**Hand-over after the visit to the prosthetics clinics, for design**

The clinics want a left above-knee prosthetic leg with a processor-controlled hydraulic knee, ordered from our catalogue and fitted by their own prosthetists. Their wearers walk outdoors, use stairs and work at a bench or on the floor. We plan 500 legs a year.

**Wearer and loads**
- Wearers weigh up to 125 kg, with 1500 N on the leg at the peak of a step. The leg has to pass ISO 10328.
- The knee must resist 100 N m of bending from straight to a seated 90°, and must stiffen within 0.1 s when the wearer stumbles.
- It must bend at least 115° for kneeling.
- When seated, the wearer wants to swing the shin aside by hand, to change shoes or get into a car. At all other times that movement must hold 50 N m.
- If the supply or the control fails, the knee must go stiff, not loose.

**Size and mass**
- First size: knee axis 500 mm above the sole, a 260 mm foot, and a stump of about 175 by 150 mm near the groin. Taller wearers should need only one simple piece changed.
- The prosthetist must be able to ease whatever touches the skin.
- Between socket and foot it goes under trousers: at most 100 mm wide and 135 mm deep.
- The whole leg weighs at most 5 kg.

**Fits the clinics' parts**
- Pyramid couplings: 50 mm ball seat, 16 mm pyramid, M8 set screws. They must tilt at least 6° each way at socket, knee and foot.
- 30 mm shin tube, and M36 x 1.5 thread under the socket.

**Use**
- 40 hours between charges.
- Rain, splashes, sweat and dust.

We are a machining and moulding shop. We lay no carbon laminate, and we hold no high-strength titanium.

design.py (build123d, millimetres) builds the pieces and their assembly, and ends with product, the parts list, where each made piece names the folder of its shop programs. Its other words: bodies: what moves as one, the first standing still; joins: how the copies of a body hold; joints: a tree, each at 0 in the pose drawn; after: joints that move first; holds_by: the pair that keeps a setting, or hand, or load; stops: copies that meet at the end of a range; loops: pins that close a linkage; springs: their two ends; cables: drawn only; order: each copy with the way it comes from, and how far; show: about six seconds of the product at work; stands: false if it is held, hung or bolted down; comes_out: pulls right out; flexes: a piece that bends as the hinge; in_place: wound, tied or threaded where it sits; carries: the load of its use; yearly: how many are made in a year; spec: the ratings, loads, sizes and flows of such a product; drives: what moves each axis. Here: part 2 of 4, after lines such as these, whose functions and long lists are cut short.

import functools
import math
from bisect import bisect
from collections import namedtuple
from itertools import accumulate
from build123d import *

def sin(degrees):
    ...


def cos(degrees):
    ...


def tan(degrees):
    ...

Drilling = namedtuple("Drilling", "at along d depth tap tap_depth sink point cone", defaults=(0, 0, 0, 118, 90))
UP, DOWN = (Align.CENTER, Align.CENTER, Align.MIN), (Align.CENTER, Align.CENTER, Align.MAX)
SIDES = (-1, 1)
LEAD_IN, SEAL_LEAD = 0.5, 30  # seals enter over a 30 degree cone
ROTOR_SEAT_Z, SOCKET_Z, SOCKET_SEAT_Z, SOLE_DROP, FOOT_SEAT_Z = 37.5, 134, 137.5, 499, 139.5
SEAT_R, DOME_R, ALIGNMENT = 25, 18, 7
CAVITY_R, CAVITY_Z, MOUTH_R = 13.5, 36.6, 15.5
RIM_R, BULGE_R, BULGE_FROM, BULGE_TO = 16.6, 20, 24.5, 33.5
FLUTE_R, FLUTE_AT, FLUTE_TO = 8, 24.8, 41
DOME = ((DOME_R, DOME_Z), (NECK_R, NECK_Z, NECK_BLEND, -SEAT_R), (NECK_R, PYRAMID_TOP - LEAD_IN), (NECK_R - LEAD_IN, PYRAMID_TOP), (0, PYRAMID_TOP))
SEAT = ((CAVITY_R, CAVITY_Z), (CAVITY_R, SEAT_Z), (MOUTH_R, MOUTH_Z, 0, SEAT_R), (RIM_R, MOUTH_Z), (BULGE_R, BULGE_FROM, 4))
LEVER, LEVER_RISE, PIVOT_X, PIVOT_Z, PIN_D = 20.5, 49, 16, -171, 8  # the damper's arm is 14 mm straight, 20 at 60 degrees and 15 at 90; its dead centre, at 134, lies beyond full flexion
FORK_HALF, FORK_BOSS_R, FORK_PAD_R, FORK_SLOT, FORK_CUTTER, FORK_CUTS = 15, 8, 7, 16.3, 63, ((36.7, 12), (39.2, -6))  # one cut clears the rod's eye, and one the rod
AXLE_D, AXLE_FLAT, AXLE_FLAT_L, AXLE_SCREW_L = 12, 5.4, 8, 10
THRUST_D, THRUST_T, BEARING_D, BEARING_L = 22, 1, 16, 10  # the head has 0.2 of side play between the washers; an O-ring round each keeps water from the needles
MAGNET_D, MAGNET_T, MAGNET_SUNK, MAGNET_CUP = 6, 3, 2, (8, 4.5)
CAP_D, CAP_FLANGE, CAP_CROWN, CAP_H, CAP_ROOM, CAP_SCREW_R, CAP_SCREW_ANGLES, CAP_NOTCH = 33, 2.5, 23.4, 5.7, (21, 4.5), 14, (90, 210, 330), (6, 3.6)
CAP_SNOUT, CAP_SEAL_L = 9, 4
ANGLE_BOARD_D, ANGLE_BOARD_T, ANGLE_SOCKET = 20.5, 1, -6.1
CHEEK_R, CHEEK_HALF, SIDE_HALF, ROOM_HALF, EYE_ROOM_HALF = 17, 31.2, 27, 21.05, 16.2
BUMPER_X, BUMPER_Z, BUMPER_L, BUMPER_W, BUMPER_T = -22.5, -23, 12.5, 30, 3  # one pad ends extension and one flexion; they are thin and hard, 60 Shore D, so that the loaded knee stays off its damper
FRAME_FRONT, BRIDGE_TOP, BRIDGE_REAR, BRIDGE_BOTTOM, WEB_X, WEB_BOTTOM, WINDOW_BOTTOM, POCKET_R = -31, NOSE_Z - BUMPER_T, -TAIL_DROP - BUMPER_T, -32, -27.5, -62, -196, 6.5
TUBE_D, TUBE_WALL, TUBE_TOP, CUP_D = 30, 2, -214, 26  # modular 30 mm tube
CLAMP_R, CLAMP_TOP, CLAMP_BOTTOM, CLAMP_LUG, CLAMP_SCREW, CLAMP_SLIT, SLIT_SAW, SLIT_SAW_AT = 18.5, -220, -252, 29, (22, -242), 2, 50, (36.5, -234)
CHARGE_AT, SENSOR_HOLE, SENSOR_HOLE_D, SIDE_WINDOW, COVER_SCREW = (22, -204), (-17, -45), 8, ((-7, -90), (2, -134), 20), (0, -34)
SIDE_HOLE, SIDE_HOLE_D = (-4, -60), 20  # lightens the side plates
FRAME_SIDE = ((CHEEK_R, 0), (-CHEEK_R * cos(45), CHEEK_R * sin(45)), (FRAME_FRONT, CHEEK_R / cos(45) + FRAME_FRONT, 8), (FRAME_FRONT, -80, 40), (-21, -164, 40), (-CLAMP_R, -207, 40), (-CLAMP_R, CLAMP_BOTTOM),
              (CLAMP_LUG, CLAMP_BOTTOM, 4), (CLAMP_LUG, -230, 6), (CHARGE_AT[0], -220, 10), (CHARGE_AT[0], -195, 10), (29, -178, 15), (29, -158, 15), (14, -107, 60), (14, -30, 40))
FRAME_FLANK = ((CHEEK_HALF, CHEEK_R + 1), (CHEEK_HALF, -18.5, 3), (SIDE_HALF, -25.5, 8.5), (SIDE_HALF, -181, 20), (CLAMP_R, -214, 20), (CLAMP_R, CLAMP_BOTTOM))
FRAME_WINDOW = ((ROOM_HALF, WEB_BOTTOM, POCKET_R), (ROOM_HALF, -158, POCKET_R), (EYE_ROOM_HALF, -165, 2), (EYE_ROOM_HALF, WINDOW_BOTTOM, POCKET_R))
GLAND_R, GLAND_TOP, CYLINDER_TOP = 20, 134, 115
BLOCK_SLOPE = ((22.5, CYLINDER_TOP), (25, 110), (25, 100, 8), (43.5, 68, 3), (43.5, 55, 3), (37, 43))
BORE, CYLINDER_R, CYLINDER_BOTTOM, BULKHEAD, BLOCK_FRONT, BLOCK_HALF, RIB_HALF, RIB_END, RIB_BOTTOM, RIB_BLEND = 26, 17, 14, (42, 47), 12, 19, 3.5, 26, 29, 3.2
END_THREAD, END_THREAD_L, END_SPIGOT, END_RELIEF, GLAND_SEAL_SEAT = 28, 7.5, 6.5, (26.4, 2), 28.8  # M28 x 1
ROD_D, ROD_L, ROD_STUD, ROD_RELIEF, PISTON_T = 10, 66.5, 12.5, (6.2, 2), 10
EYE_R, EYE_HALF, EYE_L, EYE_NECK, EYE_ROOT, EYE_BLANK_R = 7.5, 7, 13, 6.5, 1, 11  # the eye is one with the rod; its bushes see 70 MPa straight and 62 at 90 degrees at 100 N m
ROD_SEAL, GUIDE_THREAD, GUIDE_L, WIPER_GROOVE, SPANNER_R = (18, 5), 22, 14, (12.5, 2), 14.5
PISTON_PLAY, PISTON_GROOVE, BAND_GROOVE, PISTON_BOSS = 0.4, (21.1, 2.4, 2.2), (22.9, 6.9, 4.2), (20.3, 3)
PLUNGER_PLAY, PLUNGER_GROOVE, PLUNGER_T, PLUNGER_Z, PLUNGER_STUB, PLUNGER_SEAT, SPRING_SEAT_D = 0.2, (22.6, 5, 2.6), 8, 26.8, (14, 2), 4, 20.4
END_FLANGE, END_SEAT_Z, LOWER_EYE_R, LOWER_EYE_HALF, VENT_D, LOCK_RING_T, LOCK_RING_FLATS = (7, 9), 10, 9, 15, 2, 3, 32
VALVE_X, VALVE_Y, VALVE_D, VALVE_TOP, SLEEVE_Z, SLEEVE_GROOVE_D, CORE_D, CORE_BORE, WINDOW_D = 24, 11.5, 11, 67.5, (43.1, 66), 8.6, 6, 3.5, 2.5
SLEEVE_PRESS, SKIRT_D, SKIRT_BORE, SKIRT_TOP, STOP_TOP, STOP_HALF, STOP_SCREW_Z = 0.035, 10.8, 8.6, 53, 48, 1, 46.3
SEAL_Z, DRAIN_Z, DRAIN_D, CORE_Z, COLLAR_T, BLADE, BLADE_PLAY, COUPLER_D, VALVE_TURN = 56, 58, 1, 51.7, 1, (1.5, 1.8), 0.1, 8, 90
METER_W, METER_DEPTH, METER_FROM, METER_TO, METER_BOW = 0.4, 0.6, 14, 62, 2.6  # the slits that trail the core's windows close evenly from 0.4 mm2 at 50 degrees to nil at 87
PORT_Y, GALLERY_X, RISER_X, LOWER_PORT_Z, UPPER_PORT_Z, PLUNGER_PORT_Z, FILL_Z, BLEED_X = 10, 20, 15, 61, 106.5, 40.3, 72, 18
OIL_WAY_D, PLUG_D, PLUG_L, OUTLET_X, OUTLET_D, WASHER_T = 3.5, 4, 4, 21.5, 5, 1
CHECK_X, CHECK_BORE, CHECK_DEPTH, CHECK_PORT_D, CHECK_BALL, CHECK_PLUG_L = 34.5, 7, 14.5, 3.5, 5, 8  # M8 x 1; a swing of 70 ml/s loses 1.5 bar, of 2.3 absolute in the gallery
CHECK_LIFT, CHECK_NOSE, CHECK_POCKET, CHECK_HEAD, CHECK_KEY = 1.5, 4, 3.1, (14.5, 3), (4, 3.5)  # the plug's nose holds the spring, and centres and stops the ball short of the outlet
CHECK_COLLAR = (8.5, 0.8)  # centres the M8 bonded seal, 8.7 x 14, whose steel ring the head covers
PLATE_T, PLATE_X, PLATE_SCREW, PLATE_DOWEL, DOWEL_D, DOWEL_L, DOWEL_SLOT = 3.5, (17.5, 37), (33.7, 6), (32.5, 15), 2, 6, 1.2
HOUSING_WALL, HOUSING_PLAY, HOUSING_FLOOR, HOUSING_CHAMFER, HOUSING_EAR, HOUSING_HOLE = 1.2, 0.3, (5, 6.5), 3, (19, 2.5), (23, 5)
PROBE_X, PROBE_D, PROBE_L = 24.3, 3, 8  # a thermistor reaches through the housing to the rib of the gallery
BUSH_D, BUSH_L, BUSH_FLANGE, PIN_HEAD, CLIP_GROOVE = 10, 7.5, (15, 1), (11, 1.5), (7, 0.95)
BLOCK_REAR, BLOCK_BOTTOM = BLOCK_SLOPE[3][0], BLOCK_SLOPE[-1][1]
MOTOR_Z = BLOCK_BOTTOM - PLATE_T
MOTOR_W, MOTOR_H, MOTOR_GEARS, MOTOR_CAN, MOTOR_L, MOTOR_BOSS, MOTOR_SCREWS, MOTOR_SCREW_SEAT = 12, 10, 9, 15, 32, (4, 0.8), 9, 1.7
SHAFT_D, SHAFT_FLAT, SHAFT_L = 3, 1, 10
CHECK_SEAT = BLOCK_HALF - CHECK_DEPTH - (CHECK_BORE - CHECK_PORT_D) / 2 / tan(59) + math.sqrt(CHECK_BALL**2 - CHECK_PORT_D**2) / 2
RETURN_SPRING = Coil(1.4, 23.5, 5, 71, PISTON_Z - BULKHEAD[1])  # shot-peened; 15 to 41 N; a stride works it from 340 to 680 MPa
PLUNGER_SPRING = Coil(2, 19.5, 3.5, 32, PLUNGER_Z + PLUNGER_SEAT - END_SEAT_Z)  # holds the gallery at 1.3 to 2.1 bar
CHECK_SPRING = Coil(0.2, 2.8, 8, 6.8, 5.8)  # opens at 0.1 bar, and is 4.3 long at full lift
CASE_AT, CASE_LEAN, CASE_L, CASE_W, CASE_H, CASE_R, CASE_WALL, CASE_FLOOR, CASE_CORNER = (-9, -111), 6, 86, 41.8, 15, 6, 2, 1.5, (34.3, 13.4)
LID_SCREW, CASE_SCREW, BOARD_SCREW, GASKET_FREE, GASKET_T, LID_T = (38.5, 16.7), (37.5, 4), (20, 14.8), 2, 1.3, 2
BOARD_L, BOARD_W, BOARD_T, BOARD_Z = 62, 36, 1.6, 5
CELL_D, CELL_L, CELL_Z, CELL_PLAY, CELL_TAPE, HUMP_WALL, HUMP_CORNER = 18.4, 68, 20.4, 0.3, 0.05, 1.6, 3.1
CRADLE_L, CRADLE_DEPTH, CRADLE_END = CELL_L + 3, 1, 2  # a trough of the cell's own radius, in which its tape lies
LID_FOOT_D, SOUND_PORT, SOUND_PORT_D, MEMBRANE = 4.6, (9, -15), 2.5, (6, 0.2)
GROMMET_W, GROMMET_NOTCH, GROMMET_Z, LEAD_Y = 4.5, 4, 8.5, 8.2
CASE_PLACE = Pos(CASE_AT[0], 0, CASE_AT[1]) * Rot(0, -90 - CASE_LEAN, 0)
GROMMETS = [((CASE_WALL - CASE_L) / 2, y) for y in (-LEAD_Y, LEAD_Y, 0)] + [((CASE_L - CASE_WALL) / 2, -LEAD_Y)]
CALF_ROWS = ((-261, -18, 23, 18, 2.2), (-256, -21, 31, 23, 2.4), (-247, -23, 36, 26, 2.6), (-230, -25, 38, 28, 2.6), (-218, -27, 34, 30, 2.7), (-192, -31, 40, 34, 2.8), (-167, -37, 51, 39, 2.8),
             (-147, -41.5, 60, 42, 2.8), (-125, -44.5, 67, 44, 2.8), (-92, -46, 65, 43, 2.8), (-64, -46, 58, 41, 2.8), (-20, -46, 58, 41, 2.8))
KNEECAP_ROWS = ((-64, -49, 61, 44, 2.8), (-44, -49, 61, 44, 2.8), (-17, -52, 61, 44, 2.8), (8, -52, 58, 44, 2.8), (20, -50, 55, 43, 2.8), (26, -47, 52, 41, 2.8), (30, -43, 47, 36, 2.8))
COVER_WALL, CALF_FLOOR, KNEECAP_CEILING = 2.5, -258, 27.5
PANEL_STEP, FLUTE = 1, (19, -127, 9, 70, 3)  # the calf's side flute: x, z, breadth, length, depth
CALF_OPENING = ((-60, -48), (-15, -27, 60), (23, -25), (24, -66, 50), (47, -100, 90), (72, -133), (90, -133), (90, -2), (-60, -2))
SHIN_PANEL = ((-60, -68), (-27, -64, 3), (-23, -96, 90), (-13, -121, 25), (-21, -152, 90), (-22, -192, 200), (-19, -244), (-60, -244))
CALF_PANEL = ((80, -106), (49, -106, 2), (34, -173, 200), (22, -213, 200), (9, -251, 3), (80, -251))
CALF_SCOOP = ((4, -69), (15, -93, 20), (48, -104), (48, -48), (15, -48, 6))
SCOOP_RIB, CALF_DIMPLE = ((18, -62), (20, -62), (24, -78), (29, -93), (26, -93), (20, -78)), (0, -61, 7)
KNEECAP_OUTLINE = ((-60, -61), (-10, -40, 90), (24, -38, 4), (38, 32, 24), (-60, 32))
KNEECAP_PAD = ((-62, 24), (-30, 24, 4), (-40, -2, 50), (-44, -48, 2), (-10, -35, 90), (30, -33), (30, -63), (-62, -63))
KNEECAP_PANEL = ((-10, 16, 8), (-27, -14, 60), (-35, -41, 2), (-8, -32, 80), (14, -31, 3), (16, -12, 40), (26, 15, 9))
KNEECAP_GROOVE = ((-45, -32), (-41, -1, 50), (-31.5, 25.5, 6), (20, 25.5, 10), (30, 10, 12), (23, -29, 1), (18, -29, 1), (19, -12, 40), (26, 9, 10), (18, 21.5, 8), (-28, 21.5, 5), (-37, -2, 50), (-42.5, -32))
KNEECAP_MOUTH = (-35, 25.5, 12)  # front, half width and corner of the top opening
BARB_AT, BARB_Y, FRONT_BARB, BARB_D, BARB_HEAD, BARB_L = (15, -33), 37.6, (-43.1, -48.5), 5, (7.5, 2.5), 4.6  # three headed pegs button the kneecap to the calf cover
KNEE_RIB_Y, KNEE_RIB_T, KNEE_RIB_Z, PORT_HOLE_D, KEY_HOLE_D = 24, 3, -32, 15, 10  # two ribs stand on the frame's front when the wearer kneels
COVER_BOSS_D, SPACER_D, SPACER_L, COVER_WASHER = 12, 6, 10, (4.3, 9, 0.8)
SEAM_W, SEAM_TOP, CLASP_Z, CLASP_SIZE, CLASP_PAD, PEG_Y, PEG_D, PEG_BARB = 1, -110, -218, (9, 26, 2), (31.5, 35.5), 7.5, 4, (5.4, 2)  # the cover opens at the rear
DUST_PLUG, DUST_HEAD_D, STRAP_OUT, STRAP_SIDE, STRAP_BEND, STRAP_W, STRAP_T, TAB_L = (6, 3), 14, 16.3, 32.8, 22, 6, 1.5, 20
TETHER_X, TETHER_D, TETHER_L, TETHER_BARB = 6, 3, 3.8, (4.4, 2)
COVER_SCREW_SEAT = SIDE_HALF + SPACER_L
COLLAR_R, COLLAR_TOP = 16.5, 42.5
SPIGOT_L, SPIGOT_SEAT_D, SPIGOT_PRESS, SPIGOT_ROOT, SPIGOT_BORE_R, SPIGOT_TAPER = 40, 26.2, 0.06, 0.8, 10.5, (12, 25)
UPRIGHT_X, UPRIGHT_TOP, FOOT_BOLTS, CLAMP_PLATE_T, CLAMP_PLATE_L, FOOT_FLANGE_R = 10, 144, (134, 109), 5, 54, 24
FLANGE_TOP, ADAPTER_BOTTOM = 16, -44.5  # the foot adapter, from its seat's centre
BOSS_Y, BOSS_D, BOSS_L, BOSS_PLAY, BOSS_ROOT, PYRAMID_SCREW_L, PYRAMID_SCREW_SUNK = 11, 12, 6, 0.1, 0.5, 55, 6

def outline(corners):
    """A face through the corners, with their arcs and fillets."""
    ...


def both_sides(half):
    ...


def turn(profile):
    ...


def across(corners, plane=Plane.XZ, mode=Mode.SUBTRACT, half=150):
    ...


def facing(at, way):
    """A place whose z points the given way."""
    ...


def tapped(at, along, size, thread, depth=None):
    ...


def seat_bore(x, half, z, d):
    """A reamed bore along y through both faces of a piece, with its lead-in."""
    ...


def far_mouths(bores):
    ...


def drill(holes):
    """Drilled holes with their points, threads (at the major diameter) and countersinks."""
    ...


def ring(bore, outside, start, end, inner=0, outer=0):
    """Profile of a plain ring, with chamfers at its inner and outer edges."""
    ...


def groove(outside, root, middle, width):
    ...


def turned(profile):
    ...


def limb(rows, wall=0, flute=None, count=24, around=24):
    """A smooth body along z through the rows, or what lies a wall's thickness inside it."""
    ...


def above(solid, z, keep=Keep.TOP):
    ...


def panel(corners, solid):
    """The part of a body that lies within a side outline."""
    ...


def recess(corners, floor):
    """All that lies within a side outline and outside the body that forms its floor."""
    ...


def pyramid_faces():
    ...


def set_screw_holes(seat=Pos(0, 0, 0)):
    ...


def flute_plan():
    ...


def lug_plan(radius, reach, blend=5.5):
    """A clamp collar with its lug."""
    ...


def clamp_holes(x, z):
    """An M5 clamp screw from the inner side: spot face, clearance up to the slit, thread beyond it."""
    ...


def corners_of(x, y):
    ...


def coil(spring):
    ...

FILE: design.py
CUP = ((0, -MAGNET_CUP[1]), (MAGNET_CUP[0] / 2 - 0.35, -MAGNET_CUP[1]), (MAGNET_CUP[0] / 2 - 0.05, 0.3 - MAGNET_CUP[1]), (MAGNET_CUP[0] / 2 - 0.05, 0), (MAGNET_D / 2 + 0.05, 0), (MAGNET_D / 2 + 0.05, -MAGNET_SUNK), (0, -MAGNET_SUNK))


def make_magnet_cup():
    return turned(CUP)


def make_thrust_washer():
    return turned(ring(AXLE_D + 0.3, THRUST_D, 0, THRUST_T))


def frame_side():
    with BuildSketch() as sketch:
        add(outline(FRAME_SIDE))
        Circle(CHEEK_R)
    return sketch.sketch


def frame_pockets():
    """Seen along x: the gap between the cheeks, the channel behind the bridge, the bay behind the web, and the window."""
    gap = outline(both_sides(((ROOM_HALF, 2 * CHEEK_R), (ROOM_HALF, BRIDGE_TOP, 3.1))))
    channel = outline(both_sides(((ROOM_HALF, 2 * CHEEK_R), (ROOM_HALF, WEB_BOTTOM - 15))))
    bay = outline(both_sides(((ROOM_HALF, BRIDGE_BOTTOM, POCKET_R), (ROOM_HALF, WEB_BOTTOM - 15))))
    return gap, channel, bay, outline(both_sides(FRAME_WINDOW))


def side_window():
    with BuildSketch() as sketch:
        SlotArc(Edge.make_line(*SIDE_WINDOW[:2]), SIDE_WINDOW[2])
        with Locations(SIDE_HOLE):
            Circle(SIDE_HOLE_D / 2)
    return sketch.sketch


CAP_SCREWS = [(CAP_SCREW_R * cos(a), CAP_SCREW_R * sin(a)) for a in CAP_SCREW_ANGLES]
CASE_SCREWS = [(p.X, p.Z) for p in ((CASE_PLACE * Pos(end * CASE_SCREW[0], 0, CASE_SCREW[1])).position for end in SIDES)]
FRAME_BORES = [seat_bore(0, CHEEK_HALF, 0, BEARING_D - 0.03), seat_bore(PIVOT_X, SIDE_HALF, PIVOT_Z, PIN_D)]
TUBE_HOLES = [Drilling((0, 0, CLAMP_BOTTOM), (0, 0, 1), TUBE_D + 0.05, TUBE_TOP - CLAMP_BOTTOM, sink=TUBE_D + 1.05, point=180), Drilling((0, 0, TUBE_TOP), (0, 0, 1), CUP_D, WINDOW_BOTTOM + 3 - TUBE_TOP, point=180)]
CHARGE_HOLE = Drilling((CHARGE_AT[0], 0, CHARGE_AT[1]), (-1, 0, 0), 7, 14, 8, 12)  # M8 x 1


def frame_side_holes(side):
    way = (0, -side, 0)
    holes = [tapped((x, side * CHEEK_HALF, z), way, 2.5, 6.5) for x, z in CAP_SCREWS]
    holes += [Drilling((x, side * SIDE_HALF, z), way, 3.4, 8, sink=6.8) for x, z in CASE_SCREWS]
    holes += [tapped((COVER_SCREW[0], side * SIDE_HALF, COVER_SCREW[1]), way, 4, 8)]
    return holes + [Drilling((SENSOR_HOLE[0], side * SIDE_HALF, SENSOR_HOLE[1]), way, SENSOR_HOLE_D, 7)] * (side < 0)


def make_knee_frame():
    gap, channel, bay, window = frame_pockets()
    with BuildPart() as frame:
        extrude(Plane.XZ * frame_side(), amount=CHEEK_HALF, both=True)
        across(both_sides(FRAME_FLANK), Plane.YZ, Mode.INTERSECT)
        for pocket, floor in ((gap, FRAME_FRONT), (channel, BRIDGE_REAR), (bay, WEB_X), (window, FRAME_FRONT)):
            extrude(Plane.YZ.offset(floor) * pocket, amount=80, dir=(1, 0, 0), mode=Mode.SUBTRACT)
        extrude(Plane.XZ * side_window(), amount=CHEEK_HALF, both=True, mode=Mode.SUBTRACT)
        with BuildSketch(Plane.XY.offset(CLAMP_TOP)):  # round tube clamp
            Rectangle(80, 80)
            add(lug_plan(CLAMP_R, CLAMP_LUG + 1), mode=Mode.SUBTRACT)
        extrude(amount=CLAMP_BOTTOM - CLAMP_TOP, mode=Mode.SUBTRACT)
        with BuildSketch(Plane.XZ):
            with Locations((SLIT_SAW_AT[0], SLIT_SAW_AT[1] - 15)):
                SlotCenterToCenter(30, SLIT_SAW, rotation=90)
        extrude(amount=CLAMP_SLIT / 2, both=True, mode=Mode.SUBTRACT)
        drill([*FRAME_BORES, *far_mouths(FRAME_BORES), *TUBE_HOLES, CHARGE_HOLE, *clamp_holes(*CLAMP_SCREW), *frame_side_holes(-1), *frame_side_holes(1)])
    return frame.part


def make_bumper():
    with BuildPart() as bumper:
        Box(BUMPER_L, BUMPER_W, BUMPER_T, align=UP)
    return bumper.part


def make_blind_cap():
    with BuildPart() as cap:
        turn(((0, CAP_ROOM[1]), (CAP_ROOM[0] / 2, CAP_ROOM[1]), (CAP_ROOM[0] / 2, 0), (CAP_D / 2, 0), (CAP_D / 2, CAP_FLANGE, 0.8), (CAP_CROWN / 2, CAP_FLANGE), (CAP_CROWN / 2, CAP_H, 1), (0, CAP_H)))
        drill(Drilling((z, x, CAP_FLANGE), (0, 0, -1), 2.8, CAP_FLANGE + 1) for x, z in CAP_SCREWS)
    return cap.part


def make_axle_cap():
    with BuildPart() as cap:
        add(make_blind_cap())
        Box(CAP_D / 2, CAP_SNOUT, CAP_H, align=(Align.MAX, Align.CENTER, Align.MIN))  # snout for the sensor lead's seal
        Box(CAP_D, *CAP_NOTCH, align=(Align.MAX, Align.CENTER, Align.MIN), mode=Mode.SUBTRACT)
        Cylinder(CAP_ROOM[0] / 2, CAP_ROOM[1], align=UP, mode=Mode.SUBTRACT)
    return cap.part


def make_angle_board():
    with BuildPart() as board:
        Cylinder(ANGLE_BOARD_D / 2, ANGLE_BOARD_T, align=UP)
    return board.part


# ---- Damper


def block_plan():
    """The barrel, and the valve block whose sides run out tangent to it."""
    touch = math.degrees(math.atan2(BLOCK_HALF, BLOCK_FRONT) + math.acos(CYLINDER_R / math.hypot(BLOCK_HALF, BLOCK_FRONT)))
    x, y = CYLINDER_R * cos(touch), CYLINDER_R * sin(touch)
    return outline(((BLOCK_REAR, -BLOCK_HALF), (BLOCK_REAR, BLOCK_HALF), (BLOCK_FRONT, BLOCK_HALF), (x, y), (x, -y, 0, -CYLINDER_R), (BLOCK_FRONT, -BLOCK_HALF)))


def rib_plan():
    x = math.sqrt(CYLINDER_R**2 - RIB_HALF**2)
    return outline(((RIB_END, -RIB_HALF), (RIB_END, RIB_HALF), (x, RIB_HALF, RIB_BLEND), (-CYLINDER_R, 0, 0, -CYLINDER_R), (x, -RIB_HALF, RIB_BLEND, -CYLINDER_R)))


def passage(at, along, depth):
    """A cross-drilled oil way, closed at its mouth by an expander plug."""
    return Drilling(at, along, OIL_WAY_D, depth)


# Bending drives oil from the lower chamber through the outer valve into the gallery, and past the inner check ball up the riser into the upper chamber.
# Straightening drives it down the riser through the inner valve into the gallery, and past the outer check ball. The plunger rides on the gallery.
# Both valves take their oil through opposite side windows and give it up at the top, so that only the gallery's 2 bar press on a core's end.
RISER = passage((RISER_X, PORT_Y, CYLINDER_TOP), (0, 0, -1), CYLINDER_TOP - LOWER_PORT_Z - 1)
GALLERY = passage((GALLERY_X, 0, RIB_BOTTOM), (0, 0, 1), FILL_Z - RIB_BOTTOM)
REAR_PASSAGES = [passage((BLOCK_REAR, y, LOWER_PORT_Z), (-1, 0, 0), BLOCK_REAR - end) for y, end in ((-PORT_Y, 5.5), (0, GALLERY_X), (PORT_Y, RISER_X - 1))]
REAR_PASSAGES += [passage((BLOCK_SLOPE[1][0], PORT_Y, UPPER_PORT_Z), (-1, 0, 0), BLOCK_SLOPE[1][0] - 6), passage((RIB_END, 0, PLUNGER_PORT_Z), (-1, 0, 0), RIB_END - BORE / 2 + 2)]
PASSAGES = [RISER, GALLERY, *REAR_PASSAGES]
PLUG_SEATS = [way._replace(d=PLUG_D, depth=PLUG_L, point=180) for way in PASSAGES]
CHECKS = [Drilling((CHECK_X, side * BLOCK_HALF, LOWER_PORT_Z), (0, -side, 0), CHECK_BORE, CHECK_DEPTH, 8, CHECK_PLUG_L + 1) for side in SIDES]
CHECK_SEATS = [Drilling(check.at, check.along, CHECK_PORT_D, BLOCK_HALF) for check in CHECKS]
FILL_PORT = tapped((GALLERY_X, -BLOCK_HALF, FILL_Z), (0, 1, 0), 6, 6.5, 8.2)
CROSS_WAY = Drilling(FILL_PORT.at, FILL_PORT.along, OIL_WAY_D, BLOCK_HALF + VALVE_Y)  # joins both valves' outlets to the gallery
BLEED_PORT = tapped((BLEED_X, BLOCK_HALF, UPPER_PORT_Z), (0, -1, 0), 4, 6.5, BLOCK_HALF - PORT_Y)
RELIEF_PORT = Drilling((0, 0, BULKHEAD[0]), (0, 0, 1), 7, 9, 8, 7.2)  # M8 x 1
PLATE_HOLES = [tapped((PLATE_SCREW[0], side * PLATE_SCREW[1], BLOCK_BOTTOM), (0, 0, 1), 3, 7.5) for side in SIDES]
DOWEL_HOLES = [Drilling((PLATE_DOWEL[0], side * PLATE_DOWEL[1], BLOCK_BOTTOM), (0, 0, 1), DOWEL_D, DOWEL_L - PLATE_T + 1.5) for side in SIDES]
VALVE_BORES = [Drilling((VALVE_X, side * VALVE_Y, BLOCK_BOTTOM), (0, 0, 1), d, top - BLOCK_BOTTOM, sink=sink, point=180)
               for side in SIDES for d, top, sink in ((VALVE_D - 0.5, VALVE_TOP, 0), (VALVE_D, SLEEVE_Z[1], VALVE_D + 0.8))]
OUTLETS = [Drilling((OUTLET_X, side * VALVE_Y, VALVE_TOP), (0, 0, 1), OUTLET_D, FILL_Z + OIL_WAY_D / 2 - VALVE_TOP) for side in SIDES]
MAIN_BORES = [Drilling((0, 0, CYLINDER_TOP), (0, 0, -1), BORE, CYLINDER_TOP - BULKHEAD[1], point=180), Drilling((0, 0, CYLINDER_BOTTOM), (0, 0, 1), BORE, BULKHEAD[0] - CYLINDER_BOTTOM, point=180)]
# The upper port opens into the thread's wider core hole, so that the piston's seal passes it unharmed.
END_THREADS = [Drilling(bore.at, bore.along, END_THREAD - 1, END_THREAD_L + more, END_THREAD, END_THREAD_L, point=180) for bore, more in zip(MAIN_BORES, (3, 1.6))]
BARREL_LEADS = [Drilling(tuple(Vector(end.at) + Vector(end.along) * end.depth), end.along, BORE, 2, sink=end.d, point=180, cone=2 * SEAL_LEAD) for end in END_THREADS]
SEAL_SEAT = Drilling((0, 0, CYLINDER_TOP), (0, 0, -1), GLAND_SEAL_SEAT, END_RELIEF[1], sink=GLAND_SEAL_SEAT + 0.7, point=180, cone=2 * SEAL_LEAD)


def make_cylinder():
    with BuildPart() as cylinder:
        extrude(Plane.XY.offset(BLOCK_BOTTOM) * block_plan(), amount=CYLINDER_TOP - BLOCK_BOTTOM, dir=(0, 0, 1))
        across((*BLOCK_SLOPE, (60, BLOCK_BOTTOM), (60, CYLINDER_TOP)))
        extrude(Plane.XY.offset(RIB_BOTTOM) * rib_plan(), amount=BLOCK_BOTTOM - RIB_BOTTOM, dir=(0, 0, 1))
        with Locations((0, 0, CYLINDER_BOTTOM)):
            Cylinder(CYLINDER_R, RIB_BOTTOM - CYLINDER_BOTTOM, align=UP)
        drill([*MAIN_BORES, *END_THREADS, *BARREL_LEADS, SEAL_SEAT, RELIEF_PORT, *VALVE_BORES, *OUTLETS, *PLATE_HOLES, *DOWEL_HOLES])
        drill([*PASSAGES, *PLUG_SEATS, *CHECKS, *CHECK_SEATS, FILL_PORT, CROSS_WAY, BLEED_PORT])
    return cylinder.part


GUIDE_Z = GLAND_TOP - GUIDE_L
ROD_SEAL_Z = GUIDE_Z - ROD_SEAL[1] - 1
GLAND = ((ROD_D / 2 + 0.25, CYLINDER_TOP - END_SPIGOT), (END_THREAD / 2 - 0.7, CYLINDER_TOP - END_SPIGOT), (END_THREAD / 2, CYLINDER_TOP - END_SPIGOT + 0.7), (END_THREAD / 2, CYLINDER_TOP - END_RELIEF[1]),
         (END_RELIEF[0] / 2, CYLINDER_TOP - END_RELIEF[1]), (END_RELIEF[0] / 2, CYLINDER_TOP), (GLAND_R - LEAD_IN, CYLINDER_TOP), (GLAND_R, CYLINDER_TOP + LEAD_IN), (GLAND_R, GLAND_TOP, 4), (GUIDE_THREAD / 2, GLAND_TOP),
         (GUIDE_THREAD / 2, GUIDE_Z + 2), (GUIDE_THREAD / 2 + 0.2, GUIDE_Z + 2), (GUIDE_THREAD / 2 + 0.2, GUIDE_Z), (ROD_SEAL[0] / 2 + LEAD_IN, GUIDE_Z), (ROD_SEAL[0] / 2, GUIDE_Z - LEAD_IN / tan(SEAL_LEAD)),
         (ROD_SEAL[0] / 2, ROD_SEAL_Z), (ROD_D / 2 + 0.25, ROD_SEAL_Z))
GLAND_HOLES = [Drilling((0, side * SPANNER_R, GLAND_TOP), (0, 0, -1), 3, 4) for side in SIDES]


def make_gland():
    with BuildPart() as gland:
        turn(GLAND)
        drill(GLAND_HOLES)
    return gland.part


WIPER_Z = GUIDE_L - 4
GUIDE = ((ROD_D / 2, 0), (GUIDE_THREAD / 2 - 0.7, 0), (GUIDE_THREAD / 2, 0.7), (GUIDE_THREAD / 2, GUIDE_L - 0.7), (GUIDE_THREAD / 2 - 0.7, GUIDE_L), (ROD_D / 2, GUIDE_L),
         *reversed(groove(ROD_D, WIPER_GROOVE[0], WIPER_Z, WIPER_GROOVE[1])))
GUIDE_HOLES = [Drilling((0, side * 7.5, GUIDE_L), (0, 0, -1), 2, 2) for side in SIDES]


def make_rod_guide():
    with BuildPart() as guide:
        turn(GUIDE)
        drill(GUIDE_HOLES)
    return guide.part


# The cone at the M8 stud leads the rod through its seal and seats in the piston.
ROD_R, EYE_Z = ROD_D / 2 - 0.02, ROD_L + EYE_L
ROD_CONE = (ROD_R - 4) / tan(SEAL_LEAD)
ROD = ((0, -ROD_STUD), (3.2, -ROD_STUD), (4, 0.8 - ROD_STUD), *groove(8, ROD_RELIEF[0], -ROD_CONE - ROD_RELIEF[1] / 2, ROD_RELIEF[1]), (ROD_R, 0), (ROD_R, ROD_L, EYE_ROOT), (EYE_BLANK_R, ROD_L),
       (EYE_BLANK_R, EYE_Z + EYE_R), (0, EYE_Z + EYE_R))
# Seats for wrapped bushes to ISO 3547: H7, with a chamfer that clears the flange's bend
EYE_BORE, END_CAP_BORE = (seat_bore(0, half, z, BUSH_D)._replace(sink=BUSH_D + 2 * BUSH_FLANGE[1]) for half, z in ((EYE_HALF, EYE_Z), (LOWER_EYE_HALF, 0)))


def rod_side():
    """The eye and its neck, which runs on past the rod."""
    z = EYE_Z - math.sqrt(EYE_R**2 - EYE_NECK**2)
    return outline(((-EYE_NECK, -ROD_STUD), (EYE_NECK, -ROD_STUD), (EYE_NECK, z, 5), (0, EYE_Z + EYE_R, 0, -EYE_R), (-EYE_NECK, z, 5, -EYE_R)))


def make_piston_rod():
    with BuildPart() as rod:
        turn(ROD)
        extrude(Plane.XZ * rod_side(), amount=EYE_HALF, both=True, mode=Mode.INTERSECT)
        drill([EYE_BORE, *far_mouths([EYE_BORE])])
    return rod.part


def skirt(play, thick, *grooves):
    r = (BORE - play) / 2
    return (r - LEAD_IN, 0), (r, LEAD_IN), *(corner for sizes in grooves for corner in groove(2 * r, *sizes)), (r, thick - LEAD_IN), (r - LEAD_IN, thick)


PISTON = ((4, -PISTON_BOSS[1]), (PISTON_BOSS[0] / 2 - LEAD_IN, -PISTON_BOSS[1]), (PISTON_BOSS[0] / 2, LEAD_IN - PISTON_BOSS[1]), (PISTON_BOSS[0] / 2, 0), *skirt(PISTON_PLAY, PISTON_T, PISTON_GROOVE, BAND_GROOVE),
          (ROD_R, PISTON_T), (4, PISTON_T - ROD_CONE))
PLUNGER = ((0, PLUNGER_SEAT), (SPRING_SEAT_D / 2, PLUNGER_SEAT), (SPRING_SEAT_D / 2, 0), *skirt(PLUNGER_PLAY, PLUNGER_T, PLUNGER_GROOVE), (PLUNGER_STUB[0] / 2, PLUNGER_T), (PLUNGER_STUB[0] / 2, PLUNGER_T + PLUNGER_STUB[1]),
           (0, PLUNGER_T + PLUNGER_STUB[1]))


def make_piston():
    return turned(PISTON)


def make_plunger():
    return turned(PLUNGER)


def make_return_spring():
    return coil(RETURN_SPRING)


def make_plunger_spring():
    return coil(PLUNGER_SPRING)

def make_check_spring():
    return coil(CHECK_SPRING)


def on_ball(d):
    """Where a ring of this bore rests on the shut check ball, from under the plug's head."""
    return CHECK_SEAT + math.sqrt(CHECK_BALL**2 - d**2) / 2 - BLOCK_HALF - WASHER_T


CHECK_STOP, CHECK_SPRING_Z = on_ball(CHECK_POCKET) + CHECK_LIFT, on_ball(CHECK_SPRING.outer - 2 * CHECK_SPRING.wire)
CHECK_FLOOR, CHECK_RELIEF = CHECK_SPRING_Z + CHECK_SPRING.fitted, (6.6, 1.5)
CHECK_THREAD_END = -CHECK_COLLAR[1] - CHECK_RELIEF[1]
CHECK_PLUG = ((0, CHECK_FLOOR), (CHECK_POCKET / 2, CHECK_FLOOR), (CHECK_POCKET / 2, CHECK_STOP), (CHECK_NOSE / 2, CHECK_STOP), (CHECK_NOSE / 2, -CHECK_PLUG_L), (3.3, -CHECK_PLUG_L), (4, 0.7 - CHECK_PLUG_L),
              *groove(8, CHECK_RELIEF[0], CHECK_THREAD_END + CHECK_RELIEF[1] / 2, CHECK_RELIEF[1])[:3], (CHECK_COLLAR[0] / 2, -CHECK_COLLAR[1]), (CHECK_COLLAR[0] / 2, 0),
              (CHECK_HEAD[0] / 2, 0), (CHECK_HEAD[0] / 2, CHECK_HEAD[1] - LEAD_IN), (CHECK_HEAD[0] / 2 - LEAD_IN, CHECK_HEAD[1]), (0, CHECK_HEAD[1]))
KEY_PILOT = Drilling((0, 0, CHECK_HEAD[1]), (0, 0, -1), CHECK_KEY[0], CHECK_KEY[1] + 1)


def make_check_plug():
    with BuildPart() as plug:
        turn(CHECK_PLUG)
        drill([KEY_PILOT])
        with BuildSketch(Plane.XY.offset(CHECK_HEAD[1])):
            RegularPolygon(CHECK_KEY[0] / 2, 6, major_radius=False)
        extrude(amount=-CHECK_KEY[1], mode=Mode.SUBTRACT)
    return plug.part


# The end cap is screwed in until its eye lies square to the valve block, and the lock ring is jammed against the cylinder.
END_TOP, END_NECK = CYLINDER_BOTTOM + END_SPIGOT, END_FLANGE[1] + 1.5
END_CAP = ((0, -LOWER_EYE_R), (CYLINDER_R, -LOWER_EYE_R), (CYLINDER_R, END_FLANGE[1]), (END_RELIEF[0] / 2, END_FLANGE[1]), (END_RELIEF[0] / 2, END_NECK), (END_THREAD / 2, END_NECK),
           (END_THREAD / 2, END_TOP - 0.7), (END_THREAD / 2 - 0.7, END_TOP), (SPRING_SEAT_D / 2, END_TOP), (SPRING_SEAT_D / 2, END_SEAT_Z), (0, END_SEAT_Z))
END_CAP_SIDE = ((2 * CYLINDER_R, END_TOP + 1), (2 * CYLINDER_R, END_FLANGE[0]), (LOWER_EYE_R, END_FLANGE[0], 5.5), (LOWER_EYE_R, 0), (0, -LOWER_EYE_R, 0, LOWER_EYE_R), (-LOWER_EYE_R, 0, 0, LOWER_EYE_R),
                (-LOWER_EYE_R, END_FLANGE[0], 5.5), (-2 * CYLINDER_R, END_FLANGE[0]), (-2 * CYLINDER_R, END_TOP + 1))
VENT = Drilling((0, 0, END_SEAT_Z), (0, 0, -1), VENT_D, END_SEAT_Z - 3)
LOCK_RING = ring(END_THREAD, 2 * CYLINDER_R, 0, LOCK_RING_T, 0, 0.3)


def make_end_cap():
    with BuildPart() as cap:
        turn(END_CAP)
        across(END_CAP_SIDE, mode=Mode.INTERSECT, half=LOWER_EYE_HALF)
        drill([END_CAP_BORE, *far_mouths([END_CAP_BORE]), VENT])
    return cap.part


def make_lock_ring():
    with BuildPart() as nut:
        turn(LOCK_RING)
        Box(2 * GLAND_R, LOCK_RING_FLATS, LOCK_RING_T, align=UP, mode=Mode.INTERSECT)
    return nut.part


SLEEVE_D = VALVE_D + SLEEVE_PRESS
# The core is 60 HRC and ground, the sleeve 50 HRC and honed; they are lapped as a pair once the sleeve is pressed in.
# A drain groove between the core's windows and its seal leaks into the core's bore, so that the seal sees the gallery's pressure only.
SLEEVE_GROOVES, CORE_GROOVES = ((SEAL_Z, 2), (LOWER_PORT_Z, 3.6)), ((4.3, SEAL_Z, 1.4), (5.2, DRAIN_Z, DRAIN_D))
SLEEVE = ((SKIRT_BORE / 2, SLEEVE_Z[0]), (SKIRT_D / 2, SLEEVE_Z[0]), (SKIRT_D / 2, SKIRT_TOP), (SLEEVE_D / 2, SKIRT_TOP + 0.3), *(corner for sizes in SLEEVE_GROOVES for corner in groove(SLEEVE_D, SLEEVE_GROOVE_D, *sizes)),
          (SLEEVE_D / 2, SLEEVE_Z[1] - 0.6), (SLEEVE_D / 2 - 0.2, SLEEVE_Z[1]), (CORE_D / 2, SLEEVE_Z[1]), (CORE_D / 2, SKIRT_TOP + (SKIRT_BORE - CORE_D) / 2 / tan(59)), (SKIRT_BORE / 2, SKIRT_TOP))
CORE_R, CORE_FLOOR, COLLAR_D = CORE_D / 2 - 0.015, DRAIN_Z - DRAIN_D / 2, COUPLER_D - 0.2
CORE = ((0, CORE_Z - BLADE[1]), (COLLAR_D / 2, CORE_Z - BLADE[1]), (COLLAR_D / 2, CORE_Z + COLLAR_T), (CORE_R, CORE_Z + COLLAR_T), *(corner for sizes in CORE_GROOVES for corner in groove(2 * CORE_R, *sizes)),
        (CORE_R, SLEEVE_Z[1] - 0.3), (CORE_R - 0.3, SLEEVE_Z[1]), (CORE_BORE / 2, SLEEVE_Z[1]), (CORE_BORE / 2, CORE_FLOOR), (0, CORE_FLOOR - CORE_BORE / 2 / tan(59)))
VALVE_WINDOW = Drilling((SLEEVE_D / 2, 0, LOWER_PORT_Z), (-1, 0, 0), WINDOW_D, SLEEVE_D + 0.5)
DRAIN = Drilling((CORE_R, 0, DRAIN_Z), (-1, 0, 0), DRAIN_D - 0.2, CORE_R)


def meter_floor():
    """The floor of a metering slit, from inside the window to where it runs out."""
    start, end = ((r * cos(angle), -r * sin(angle)) for r, angle in ((CORE_R - METER_DEPTH, METER_FROM), (CORE_R, METER_TO)))
    return start, (*end, 0, METER_BOW)


def make_valve_sleeve():
    with BuildPart() as sleeve:
        turn(SLEEVE)
        drill([VALVE_WINDOW])
        with Locations((-STOP_HALF, -STOP_HALF, STOP_TOP)):  # the stop screw's quarter turn, on whose ends the encoder finds its zero
            Box(VALVE_D, VALVE_D, VALVE_D, align=(Align.MIN, Align.MIN, Align.MAX), mode=Mode.SUBTRACT)
    return sleeve.part


def make_valve_core():
    start, end = meter_floor()
    with BuildPart() as core:
        turn(CORE)
        drill([VALVE_WINDOW, DRAIN])
        with BuildSketch(Plane.XY.offset(LOWER_PORT_Z)):
            with PolarLocations(0, 2):
                add(outline((start, end, (CORE_D, end[1]), (CORE_D, start[1]))))
        extrude(amount=METER_W / 2, both=True, mode=Mode.SUBTRACT)
        with Locations(*[(side * (BLADE[0] + COLLAR_D) / 2, 0, CORE_Z) for side in SIDES]):  # the blade floats in the coupler's slot
            Box(COLLAR_D, COLLAR_D, BLADE[1], align=DOWN, mode=Mode.SUBTRACT)
    return core.part


COUPLER = ring(SHAFT_D, COUPLER_D, BLOCK_BOTTOM + 0.05, CORE_Z, 0, 0.3)
COUPLER_HOLE = tapped((COUPLER_D / 2, 0, STOP_SCREW_Z), (-1, 0, 0), 2, 3.6, 4.3)
COUPLER_SLOT = (BLADE[0] + BLADE_PLAY, BLADE[1] + 0.2)


def make_coupler():
    with BuildPart() as coupler:
        turn(COUPLER)
        drill([COUPLER_HOLE])
        with Locations((0, 0, CORE_Z)):
            Box(COUPLER_SLOT[0], 2 * COUPLER_D, COUPLER_SLOT[1], align=DOWN, mode=Mode.SUBTRACT)
    return coupler.part


RIB_ROOM = (RIB_END + 1, RIB_HALF + 0.5)
PLATE_PLAN = ((PLATE_X[1], -BLOCK_HALF, 3), (PLATE_X[1], BLOCK_HALF, 3), (PLATE_X[0], BLOCK_HALF, 1.5), (PLATE_X[0], RIB_ROOM[1], 1.5), (*RIB_ROOM, 2.1), (RIB_ROOM[0], -RIB_ROOM[1], 2.1),
              (PLATE_X[0], -RIB_ROOM[1], 1.5), (PLATE_X[0], -BLOCK_HALF, 1.5))
MOTOR_SCREW_PLACES = [(VALVE_X, side * VALVE_Y + end * MOTOR_SCREWS / 2) for side in SIDES for end in SIDES]
PLATE_SCREW_HOLES = [Drilling(hole.at, (0, 0, -1), 3.4, PLATE_T + HOUSING_EAR[1] + 0.5) for hole in PLATE_HOLES]
MOTOR_SEATS = [Drilling((VALVE_X, side * VALVE_Y, BLOCK_BOTTOM), (0, 0, -1), MOTOR_BOSS[0], PLATE_T + 1.5) for side in SIDES]
PLATE_DOWEL_HOLE = Drilling(DOWEL_HOLES[0].at, (0, 0, -1), DOWEL_D, PLATE_T + 1.5)
MOTOR_SCREW_HOLES = [Drilling((x, y, BLOCK_BOTTOM), (0, 0, -1), d, depth, point=point) for d, depth, point in ((1.8, PLATE_T + 0.5, 118), (3.2, PLATE_T - MOTOR_SCREW_SEAT, 180)) for x, y in MOTOR_SCREW_PLACES]


def make_motor_plate():
    with BuildPart() as plate:
        extrude(Plane.XY.offset(MOTOR_Z) * outline(PLATE_PLAN), amount=PLATE_T, dir=(0, 0, 1))
        drill([*PLATE_SCREW_HOLES, *MOTOR_SEATS, PLATE_DOWEL_HOLE, *MOTOR_SCREW_HOLES])
        with BuildSketch(Plane.XY.offset(MOTOR_Z)):  # the second dowel stands in a slot
            with Locations(PLATE_DOWEL):
                SlotCenterToCenter(DOWEL_SLOT, DOWEL_D, rotation=90)
        extrude(amount=PLATE_T, mode=Mode.SUBTRACT)
    return plate.part


def motor_room(more):
    """The room of both motors, or with a wall more the outside of their housing: one tub, and a neck on each side of the rib."""
    deep, wide, floor = MOTOR_H + 2 * (HOUSING_PLAY + more), MOTOR_W + 2 * (HOUSING_PLAY + more), HOUSING_FLOOR[not more]
    with BuildPart() as room:
        with BuildSketch(Plane.XY.offset(floor)):
            with Locations((VALVE_X, 0)):
                RectangleRounded(deep, 2 * VALVE_Y + wide, HOUSING_PLAY + more)
        extrude(amount=RIB_BOTTOM - 0.5 - HOUSING_WALL + more - floor)
        with BuildSketch(Plane.XY.offset(floor)):
            with Locations(*[(VALVE_X, side * VALVE_Y) for side in SIDES]):
                RectangleRounded(deep, wide, HOUSING_PLAY + more)
        extrude(amount=MOTOR_Z - floor)
        rear, bevel = VALVE_X + deep / 2, HOUSING_CHAMFER - (HOUSING_WALL - more)
        across(((rear - bevel, floor), (rear, floor + bevel), (rear, floor)))
    return room.part


def make_motor_housing():
    with BuildPart() as housing:
        add(motor_room(HOUSING_WALL))
        with BuildSketch(Plane.XY.offset(MOTOR_Z)):  # ear for the plate screws
            with Locations((RIB_ROOM[0], 0)):
                RectangleRounded(PLATE_X[1] - RIB_ROOM[0], HOUSING_EAR[0], 2, align=(Align.MIN, Align.CENTER))
        extrude(amount=-HOUSING_EAR[1])
        add(motor_room(0), mode=Mode.SUBTRACT)
        drill([*PLATE_SCREW_HOLES, Drilling((HOUSING_HOLE[0], 0, HOUSING_FLOOR[0]), (0, 0, 1), HOUSING_HOLE[1], 2, point=180), Drilling((PROBE_X, 0, RIB_BOTTOM), (0, 0, -1), PROBE_D + 0.3, 2, point=180)])
    return housing.part


def pin_profile(grip):
    r, end = PIN_D / 2 - 0.015, grip + 0.1 + CLIP_GROOVE[1] + 1.8
    return ((0, -PIN_HEAD[1]), (PIN_HEAD[0] / 2 - 0.3, -PIN_HEAD[1]), (PIN_HEAD[0] / 2, 0.3 - PIN_HEAD[1]), (PIN_HEAD[0] / 2, 0), (r, 0, LEAD_IN), *groove(2 * r, CLIP_GROOVE[0], grip + 0.1 + CLIP_GROOVE[1] / 2, CLIP_GROOVE[1]),
            (r, end - LEAD_IN), (r - LEAD_IN, end), (0, end))


def make_upper_pin():
    return turned(pin_profile(2 * FORK_HALF))


def make_lower_pin():
    return turned(pin_profile(2 * SIDE_HALF))


# ---- Electronics case


def case_land():
    """The face on which the gasket lies: the wall and the four corner posts."""
    with BuildSketch() as sketch:
        RectangleRounded(CASE_L, CASE_W, CASE_R)
        RectangleRounded(CASE_L - 2 * CASE_WALL, 2 * CASE_CORNER[1], 1, mode=Mode.SUBTRACT)
        RectangleRounded(2 * CASE_CORNER[0], CASE_W - 2 * CASE_WALL, 1, mode=Mode.SUBTRACT)
    return sketch.sketch


def notch_shape(wide, high):
    return outline(((wide / 2, high), (-wide / 2, high), (-wide / 2, 0), (0, -wide / 2, 0, -wide / 2), (wide / 2, 0, 0, -wide / 2)))


def make_case():
    with BuildPart() as case:
        extrude(case_land(), amount=CASE_H)
        with BuildSketch():
            RectangleRounded(CASE_L, CASE_W, CASE_R)
        extrude(amount=CASE_FLOOR)
        with Locations(*corners_of(*BOARD_SCREW)):
            Cylinder(3, BOARD_Z, align=UP)
        drill(Drilling((x, y, BOARD_Z), (0, 0, -1), 3, 3, point=180) for x, y in corners_of(*BOARD_SCREW))
        drill(Drilling((x, y, CASE_H), (0, 0, -1), 3.5, 6.2, point=180) for x, y in corners_of(*LID_SCREW))
        drill(Drilling((x, y, CASE_SCREW[1]), (0, -y, 0), 4, 5.5, point=180) for x, y in corners_of(CASE_SCREW[0], CASE_W / 2))
        for x, y in GROMMETS:  # notches open to the lid, so that the leads lie in with their plugs on
            extrude(Plane.YZ.offset(x) * Pos(y, GROMMET_Z) * notch_shape(GROMMET_NOTCH, CASE_H), amount=CASE_WALL, both=True, mode=Mode.SUBTRACT)
    return case.part


def gasket_plan():
    with BuildSketch() as sketch:
        add(case_land())
        with Locations(*corners_of(*LID_SCREW)):
            Circle(LID_FOOT_D / 2 + 0.2, mode=Mode.SUBTRACT)
    return sketch.sketch


def make_gasket():
    with BuildPart() as gasket:
        extrude(gasket_plan(), amount=GASKET_FREE)
    return gasket.part


LID_Z, CELL_CEILING = CASE_H + GASKET_T, CELL_Z + CELL_D / 2 + CELL_TAPE
CRADLE_R, CRADLE_Z = CELL_CEILING - CELL_Z, CELL_CEILING - CRADLE_DEPTH
CRADLE_SPAN = 2 * math.degrees(math.acos(1 - CRADLE_DEPTH / CRADLE_R))
LID_HOLES = [Drilling((x, y, LID_Z + LID_T), (0, 0, -1), d, LID_T + GASKET_T + 1) for (x, y), d in (*((corner, 2.9) for corner in corners_of(*LID_SCREW)), (SOUND_PORT, SOUND_PORT_D))]


def lid_plan():
    with BuildSketch() as sketch:
        RectangleRounded(CASE_L, CASE_W, CASE_R)
    return sketch.sketch


def hump_plan(wall):
    with BuildSketch() as sketch:
        RectangleRounded(CELL_L + 2 * (HUMP_CORNER + wall - 1), CELL_D + 2 * (CELL_PLAY + wall), HUMP_CORNER + wall)
    return sketch.sketch


def lid_feet():
    """They set the gasket's squeeze."""
    with BuildSketch() as sketch:
        with Locations(*corners_of(*LID_SCREW)):
            Circle(LID_FOOT_D / 2)
    return sketch.sketch


def make_lid():
    """A metal box round the cell takes a knock on the shin."""
    with BuildPart() as lid:
        extrude(Plane.XY.offset(LID_Z) * lid_plan(), amount=LID_T)
        extrude(Plane.XY.offset(LID_Z) * hump_plan(HUMP_WALL), amount=CELL_CEILING + HUMP_WALL - LID_Z)
        extrude(Plane.XY.offset(LID_Z) * hump_plan(0), amount=CRADLE_Z - LID_Z, mode=Mode.SUBTRACT)
        with Locations(Pos(-CRADLE_L / 2, 0, CELL_Z) * Rot(0, 90, 0)):
            add(turned(((0, 0), (CRADLE_R, 0, CRADLE_END), (CRADLE_R, CRADLE_L, CRADLE_END), (0, CRADLE_L))), mode=Mode.SUBTRACT)
        extrude(Plane.XY.offset(LID_Z) * lid_feet(), amount=-GASKET_T)
        drill(LID_HOLES)
    return lid.part


def make_main_board():
    with BuildPart() as board:
        with BuildSketch():
            Rectangle(BOARD_L, BOARD_W)
            with Locations(*corners_of(*BOARD_SCREW)):
                Circle(1.1, mode=Mode.SUBTRACT)
        extrude(amount=BOARD_T)
    return board.part


# ---- Protector


def calf(wall):
    return limb(CALF_ROWS, wall, FLUTE, 32, 40)


def kneecap(wall):
    return limb(KNEECAP_ROWS, wall, None, 14, 28)


def hollowed(body, room):
    with BuildPart() as piece:
        add(body)
        add(room, mode=Mode.SUBTRACT)
    return piece.part


@functools.cache
def calf_body():
    with BuildPart() as body:
        add(calf(0))
        for corners in (SHIN_PANEL, CALF_PANEL):
            add(panel(corners, calf(-PANEL_STEP)))
        x, z, d = CALF_DIMPLE
        for corners in (CALF_SCOOP, ((x - d / 2, z, 0, d / 2), (x + d / 2, z, 0, d / 2))):
            add(recess(corners, calf(PANEL_STEP)), mode=Mode.SUBTRACT)
        add(panel(SCOOP_RIB, calf(-PANEL_STEP / 2)))
        across(CALF_OPENING)
        with Locations((CLASP_PAD[1], 0, CLASP_Z)):  # flat seat of the clasp
            Box(8, CLASP_SIZE[1] + 1, CLASP_SIZE[0] + 1, align=(Align.MAX, Align.CENTER, Align.CENTER))
            Box(8, CLASP_SIZE[1] + 1, CLASP_SIZE[0] + 1, align=(Align.MIN, Align.CENTER, Align.CENTER), mode=Mode.SUBTRACT)
        drill(Drilling((CLASP_PAD[1], side * PEG_Y, CLASP_Z), (-1, 0, 0), PEG_D + 0.2, 10, point=180) for side in SIDES)
        with Locations((0, 0, SEAM_TOP)):
            Box(100, SEAM_W, 160, align=(Align.MIN, Align.CENTER, Align.MAX), mode=Mode.SUBTRACT)
        for side in SIDES:
            drill(Drilling((x, side * y, z), (0, side, 0), d, 30, point=180) for (x, z), y, d in ((COVER_SCREW, COVER_SCREW_SEAT, COVER_WASHER[1] + 0.5), (COVER_SCREW, SIDE_HALF - 1, SPACER_D), (BARB_AT, SIDE_HALF, BARB_D + 0.2)))
        drill([Drilling((0, 0, CALF_FLOOR + 2), (0, 0, -1), TUBE_D + 0.6, 10), Drilling((0, 0, CHARGE_AT[1]), (1, 0, 0), PORT_HOLE_D, 50), Drilling((CLAMP_SCREW[0], 0, CLAMP_SCREW[1]), (0, 1, 0), KEY_HOLE_D, 40),
               Drilling((FRONT_BARB[0], 0, FRONT_BARB[1]), (-1, 0, 0), BARB_D + 0.2, 10, point=180), Drilling((TETHER_X, SIDE_HALF, CHARGE_AT[1]), (0, 1, 0), TETHER_D + 0.1, 10, point=180)])
    return body.part


@functools.cache
def calf_room():
    with BuildPart() as room:
        add(above(calf(COVER_WALL), CALF_FLOOR))
        with Locations(*[facing((COVER_SCREW[0], side * (SIDE_HALF + 0.05), COVER_SCREW[1]), (0, side, 0)) for side in SIDES]):  # bosses that stand on the frame
            Cylinder(COVER_BOSS_D / 2, 20, align=UP, mode=Mode.SUBTRACT)
        with Locations((CLASP_PAD[0], 0, CLASP_Z)):
            Box(8, CLASP_SIZE[1], CLASP_SIZE[0], align=(Align.MIN, Align.CENTER, Align.CENTER), mode=Mode.SUBTRACT)
    return room.part


def make_calf_cover():
    return hollowed(calf_body(), calf_room())


def barbed_peg(d, long, barb):
    return turned(((0, 0), (0, -long - barb[1]), (d / 2 - LEAD_IN, -long - barb[1]), (barb[0] / 2, -long), (d / 2, -long), (d / 2, 0)))


def make_cover_clasp():
    with BuildPart() as clasp:
        with BuildSketch():
            RectangleRounded(*CLASP_SIZE[:2], 3)
        extrude(amount=CLASP_SIZE[2])
        fillet(clasp.faces().sort_by(Axis.Z)[-1].edges(), 1)
        with Locations(*[(0, side * PEG_Y) for side in SIDES]):
            add(barbed_peg(PEG_D, CLASP_PAD[1] - CLASP_PAD[0] + 0.2, PEG_BARB))
    return clasp.part


def dust_cap_room():
    """The room of the socket's centre pin."""
    return turned(ring(0, 2.4, -2 * TAB_L, 0.5))


def dust_cap_body():
    (plug_d, plug_l), peg_z = DUST_PLUG, TETHER_X - CHARGE_AT[0]
    end, top, side = peg_z - STRAP_W / 2, STRAP_OUT + STRAP_T, STRAP_SIDE + STRAP_T
    with BuildPart() as cap:
        turn(((0, -plug_l), (plug_d / 2 - LEAD_IN, -plug_l), (plug_d / 2, 1 - plug_l), (plug_d / 2, 2), (5, 2), (5, 3.5), (2.5, 5),
              *groove(5, DUST_HEAD_D, STRAP_OUT - 1.5 * STRAP_T, STRAP_T), (2.5, STRAP_OUT), (0, STRAP_OUT)))
        across(((-TAB_L, STRAP_OUT, 0.5), (STRAP_SIDE, STRAP_OUT, STRAP_BEND), (STRAP_SIDE, end), (side, end, 0.5), (side, top, STRAP_BEND + STRAP_T), (-TAB_L, top, 0.5)), mode=Mode.ADD, half=STRAP_W / 2)
        with Locations(facing((STRAP_SIDE, 0, peg_z), (1, 0, 0))):
            add(barbed_peg(TETHER_D, TETHER_L, TETHER_BARB))
    return cap.part


def make_dust_cap():
    return hollowed(dust_cap_body(), dust_cap_room())


@functools.cache
def kneecap_body():
    with BuildPart() as body:
        add(kneecap(0))
        add(panel(KNEECAP_PAD, kneecap(-PANEL_STEP)))
        for corners in (KNEECAP_PANEL, KNEECAP_GROOVE):
            add(recess(corners, kneecap(PANEL_STEP)), mode=Mode.SUBTRACT)
        across(KNEECAP_OUTLINE, mode=Mode.INTERSECT)
        with BuildSketch(Plane.XY.offset(KNEECAP_CEILING - 1)):
            with Locations((KNEECAP_MOUTH[0], 0)):
                RectangleRounded(100, 2 * KNEECAP_MOUTH[1], KNEECAP_MOUTH[2], align=(Align.MIN, Align.CENTER))
        extrude(amount=10, mode=Mode.SUBTRACT)
    return body.part


@functools.cache
def kneecap_room():
    with BuildPart() as room:
        add(above(kneecap(COVER_WALL), KNEECAP_CEILING, Keep.BOTTOM))
        with Locations(facing((FRONT_BARB[0], 0, FRONT_BARB[1]), (-1, 0, 0)), *[facing((BARB_AT[0], side * BARB_Y, BARB_AT[1]), (0, side, 0)) for side in SIDES]):
            add(turned(((0, -BARB_HEAD[1]), (BARB_D / 2 - LEAD_IN, -BARB_HEAD[1]), (BARB_HEAD[0] / 2, -LEAD_IN), (BARB_HEAD[0] / 2, 0), (BARB_D / 2, 0), (BARB_D / 2, BARB_L), (0, BARB_L))), mode=Mode.SUBTRACT)
        with BuildSketch(Plane.XY.offset(KNEE_RIB_Z)):
            with Locations(*[(FRAME_FRONT - 1, side * KNEE_RIB_Y) for side in SIDES]):
                Rectangle(30, KNEE_RIB_T - 1, align=(Align.MAX, Align.CENTER))
        extrude(amount=KNEECAP_CEILING - KNEE_RIB_Z, taper=-0.6, mode=Mode.SUBTRACT)
    return room.part


def make_kneecap():
    return hollowed(kneecap_body(), kneecap_room())


# ---- Tube and foot

TUBE_BOTTOM = FOOT_SEAT_Z + COLLAR_TOP - SOLE_DROP
TUBE_L, TUBE_BORE_R, SPIGOT_R, SPIGOT_TOP = TUBE_TOP - TUBE_BOTTOM, TUBE_D / 2 - TUBE_WALL, (SPIGOT_SEAT_D + SPIGOT_PRESS) / 2, COLLAR_TOP + SPIGOT_L
TUBE = ((SPIGOT_SEAT_D / 2 + SPIGOT_ROOT, 0), (TUBE_D / 2, 0), (TUBE_D / 2, TUBE_L), (TUBE_BORE_R, TUBE_L), (TUBE_BORE_R, SPIGOT_L + 2), (SPIGOT_SEAT_D / 2, SPIGOT_L + 1), (SPIGOT_SEAT_D / 2, SPIGOT_ROOT))
ANKLE_RECEIVER = ((SPIGOT_BORE_R, CAVITY_Z + CAVITY_R - SPIGOT_BORE_R), *SEAT, (BULGE_R, BULGE_TO, 4), (COLLAR_R, FLUTE_TO - 2.5, 2), (COLLAR_R, COLLAR_TOP - LEAD_IN), (COLLAR_R - LEAD_IN, COLLAR_TOP), (SPIGOT_R, COLLAR_TOP, SPIGOT_ROOT),
                  (SPIGOT_R, SPIGOT_TOP - 2), (SPIGOT_R - 0.4, SPIGOT_TOP), (SPIGOT_TAPER[0], SPIGOT_TOP), (SPIGOT_BORE_R, SPIGOT_TOP - SPIGOT_TAPER[1]))


def make_tube():
    return turned(TUBE)


def make_ankle_receiver():
    with BuildPart() as receiver:
        turn(ANKLE_RECEIVER)
        extrude(flute_plan(), amount=FLUTE_TO, mode=Mode.SUBTRACT)
        drill(set_screw_holes())
    return receiver.part


BOSS_R, BOSS_Z, BOSSES = (BOSS_D - BOSS_PLAY) / 2, FLANGE_TOP - BOSS_L, [(0, side * BOSS_Y) for side in SIDES]
BOSS = ((0, BOSS_Z), (BOSS_R - LEAD_IN, BOSS_Z), (BOSS_R, BOSS_Z + LEAD_IN), (BOSS_R, FLANGE_TOP - BOSS_ROOT), (BOSS_R + BOSS_ROOT, FLANGE_TOP, 0, BOSS_ROOT), (0, FLANGE_TOP))
BOSS_THREADS = [tapped((x, y, BOSS_Z), (0, 0, 1), 6, 8.5, 10) for x, y in BOSSES]


def make_foot_pyramid():
    with BuildPart() as pyramid:
        turn(((0, FLANGE_TOP), (DOME_R, FLANGE_TOP), *DOME))
        pyramid_faces()
        with Locations(*BOSSES):
            add(turned(BOSS))
        drill(BOSS_THREADS)
    return pyramid.part


FOOT_ADAPTER = ring(0, 2 * FOOT_FLANGE_R, ADAPTER_BOTTOM, FLANGE_TOP)
FOOT_BOLT_HOLES = [tapped((UPRIGHT_X, 0, z - FOOT_SEAT_Z), (-1, 0, 0), 8, 13, 15.2) for z in FOOT_BOLTS]
BOSS_SEATS = [Drilling((x, y, FLANGE_TOP), (0, 0, -1), BOSS_D, BOSS_L + 0.5, sink=BOSS_D + 2 * LEAD_IN, point=180) for x, y in BOSSES]
PYRAMID_SCREW_HOLES = [Drilling((x, y, FLANGE_TOP), (0, 0, -1), 6.6, FLANGE_TOP - ADAPTER_BOTTOM - PYRAMID_SCREW_SUNK + 1) for x, y in BOSSES]
PYRAMID_SCREW_SEATS = [Drilling((x, y, ADAPTER_BOTTOM), (0, 0, 1), 11, PYRAMID_SCREW_SUNK, point=180) for x, y in BOSSES]
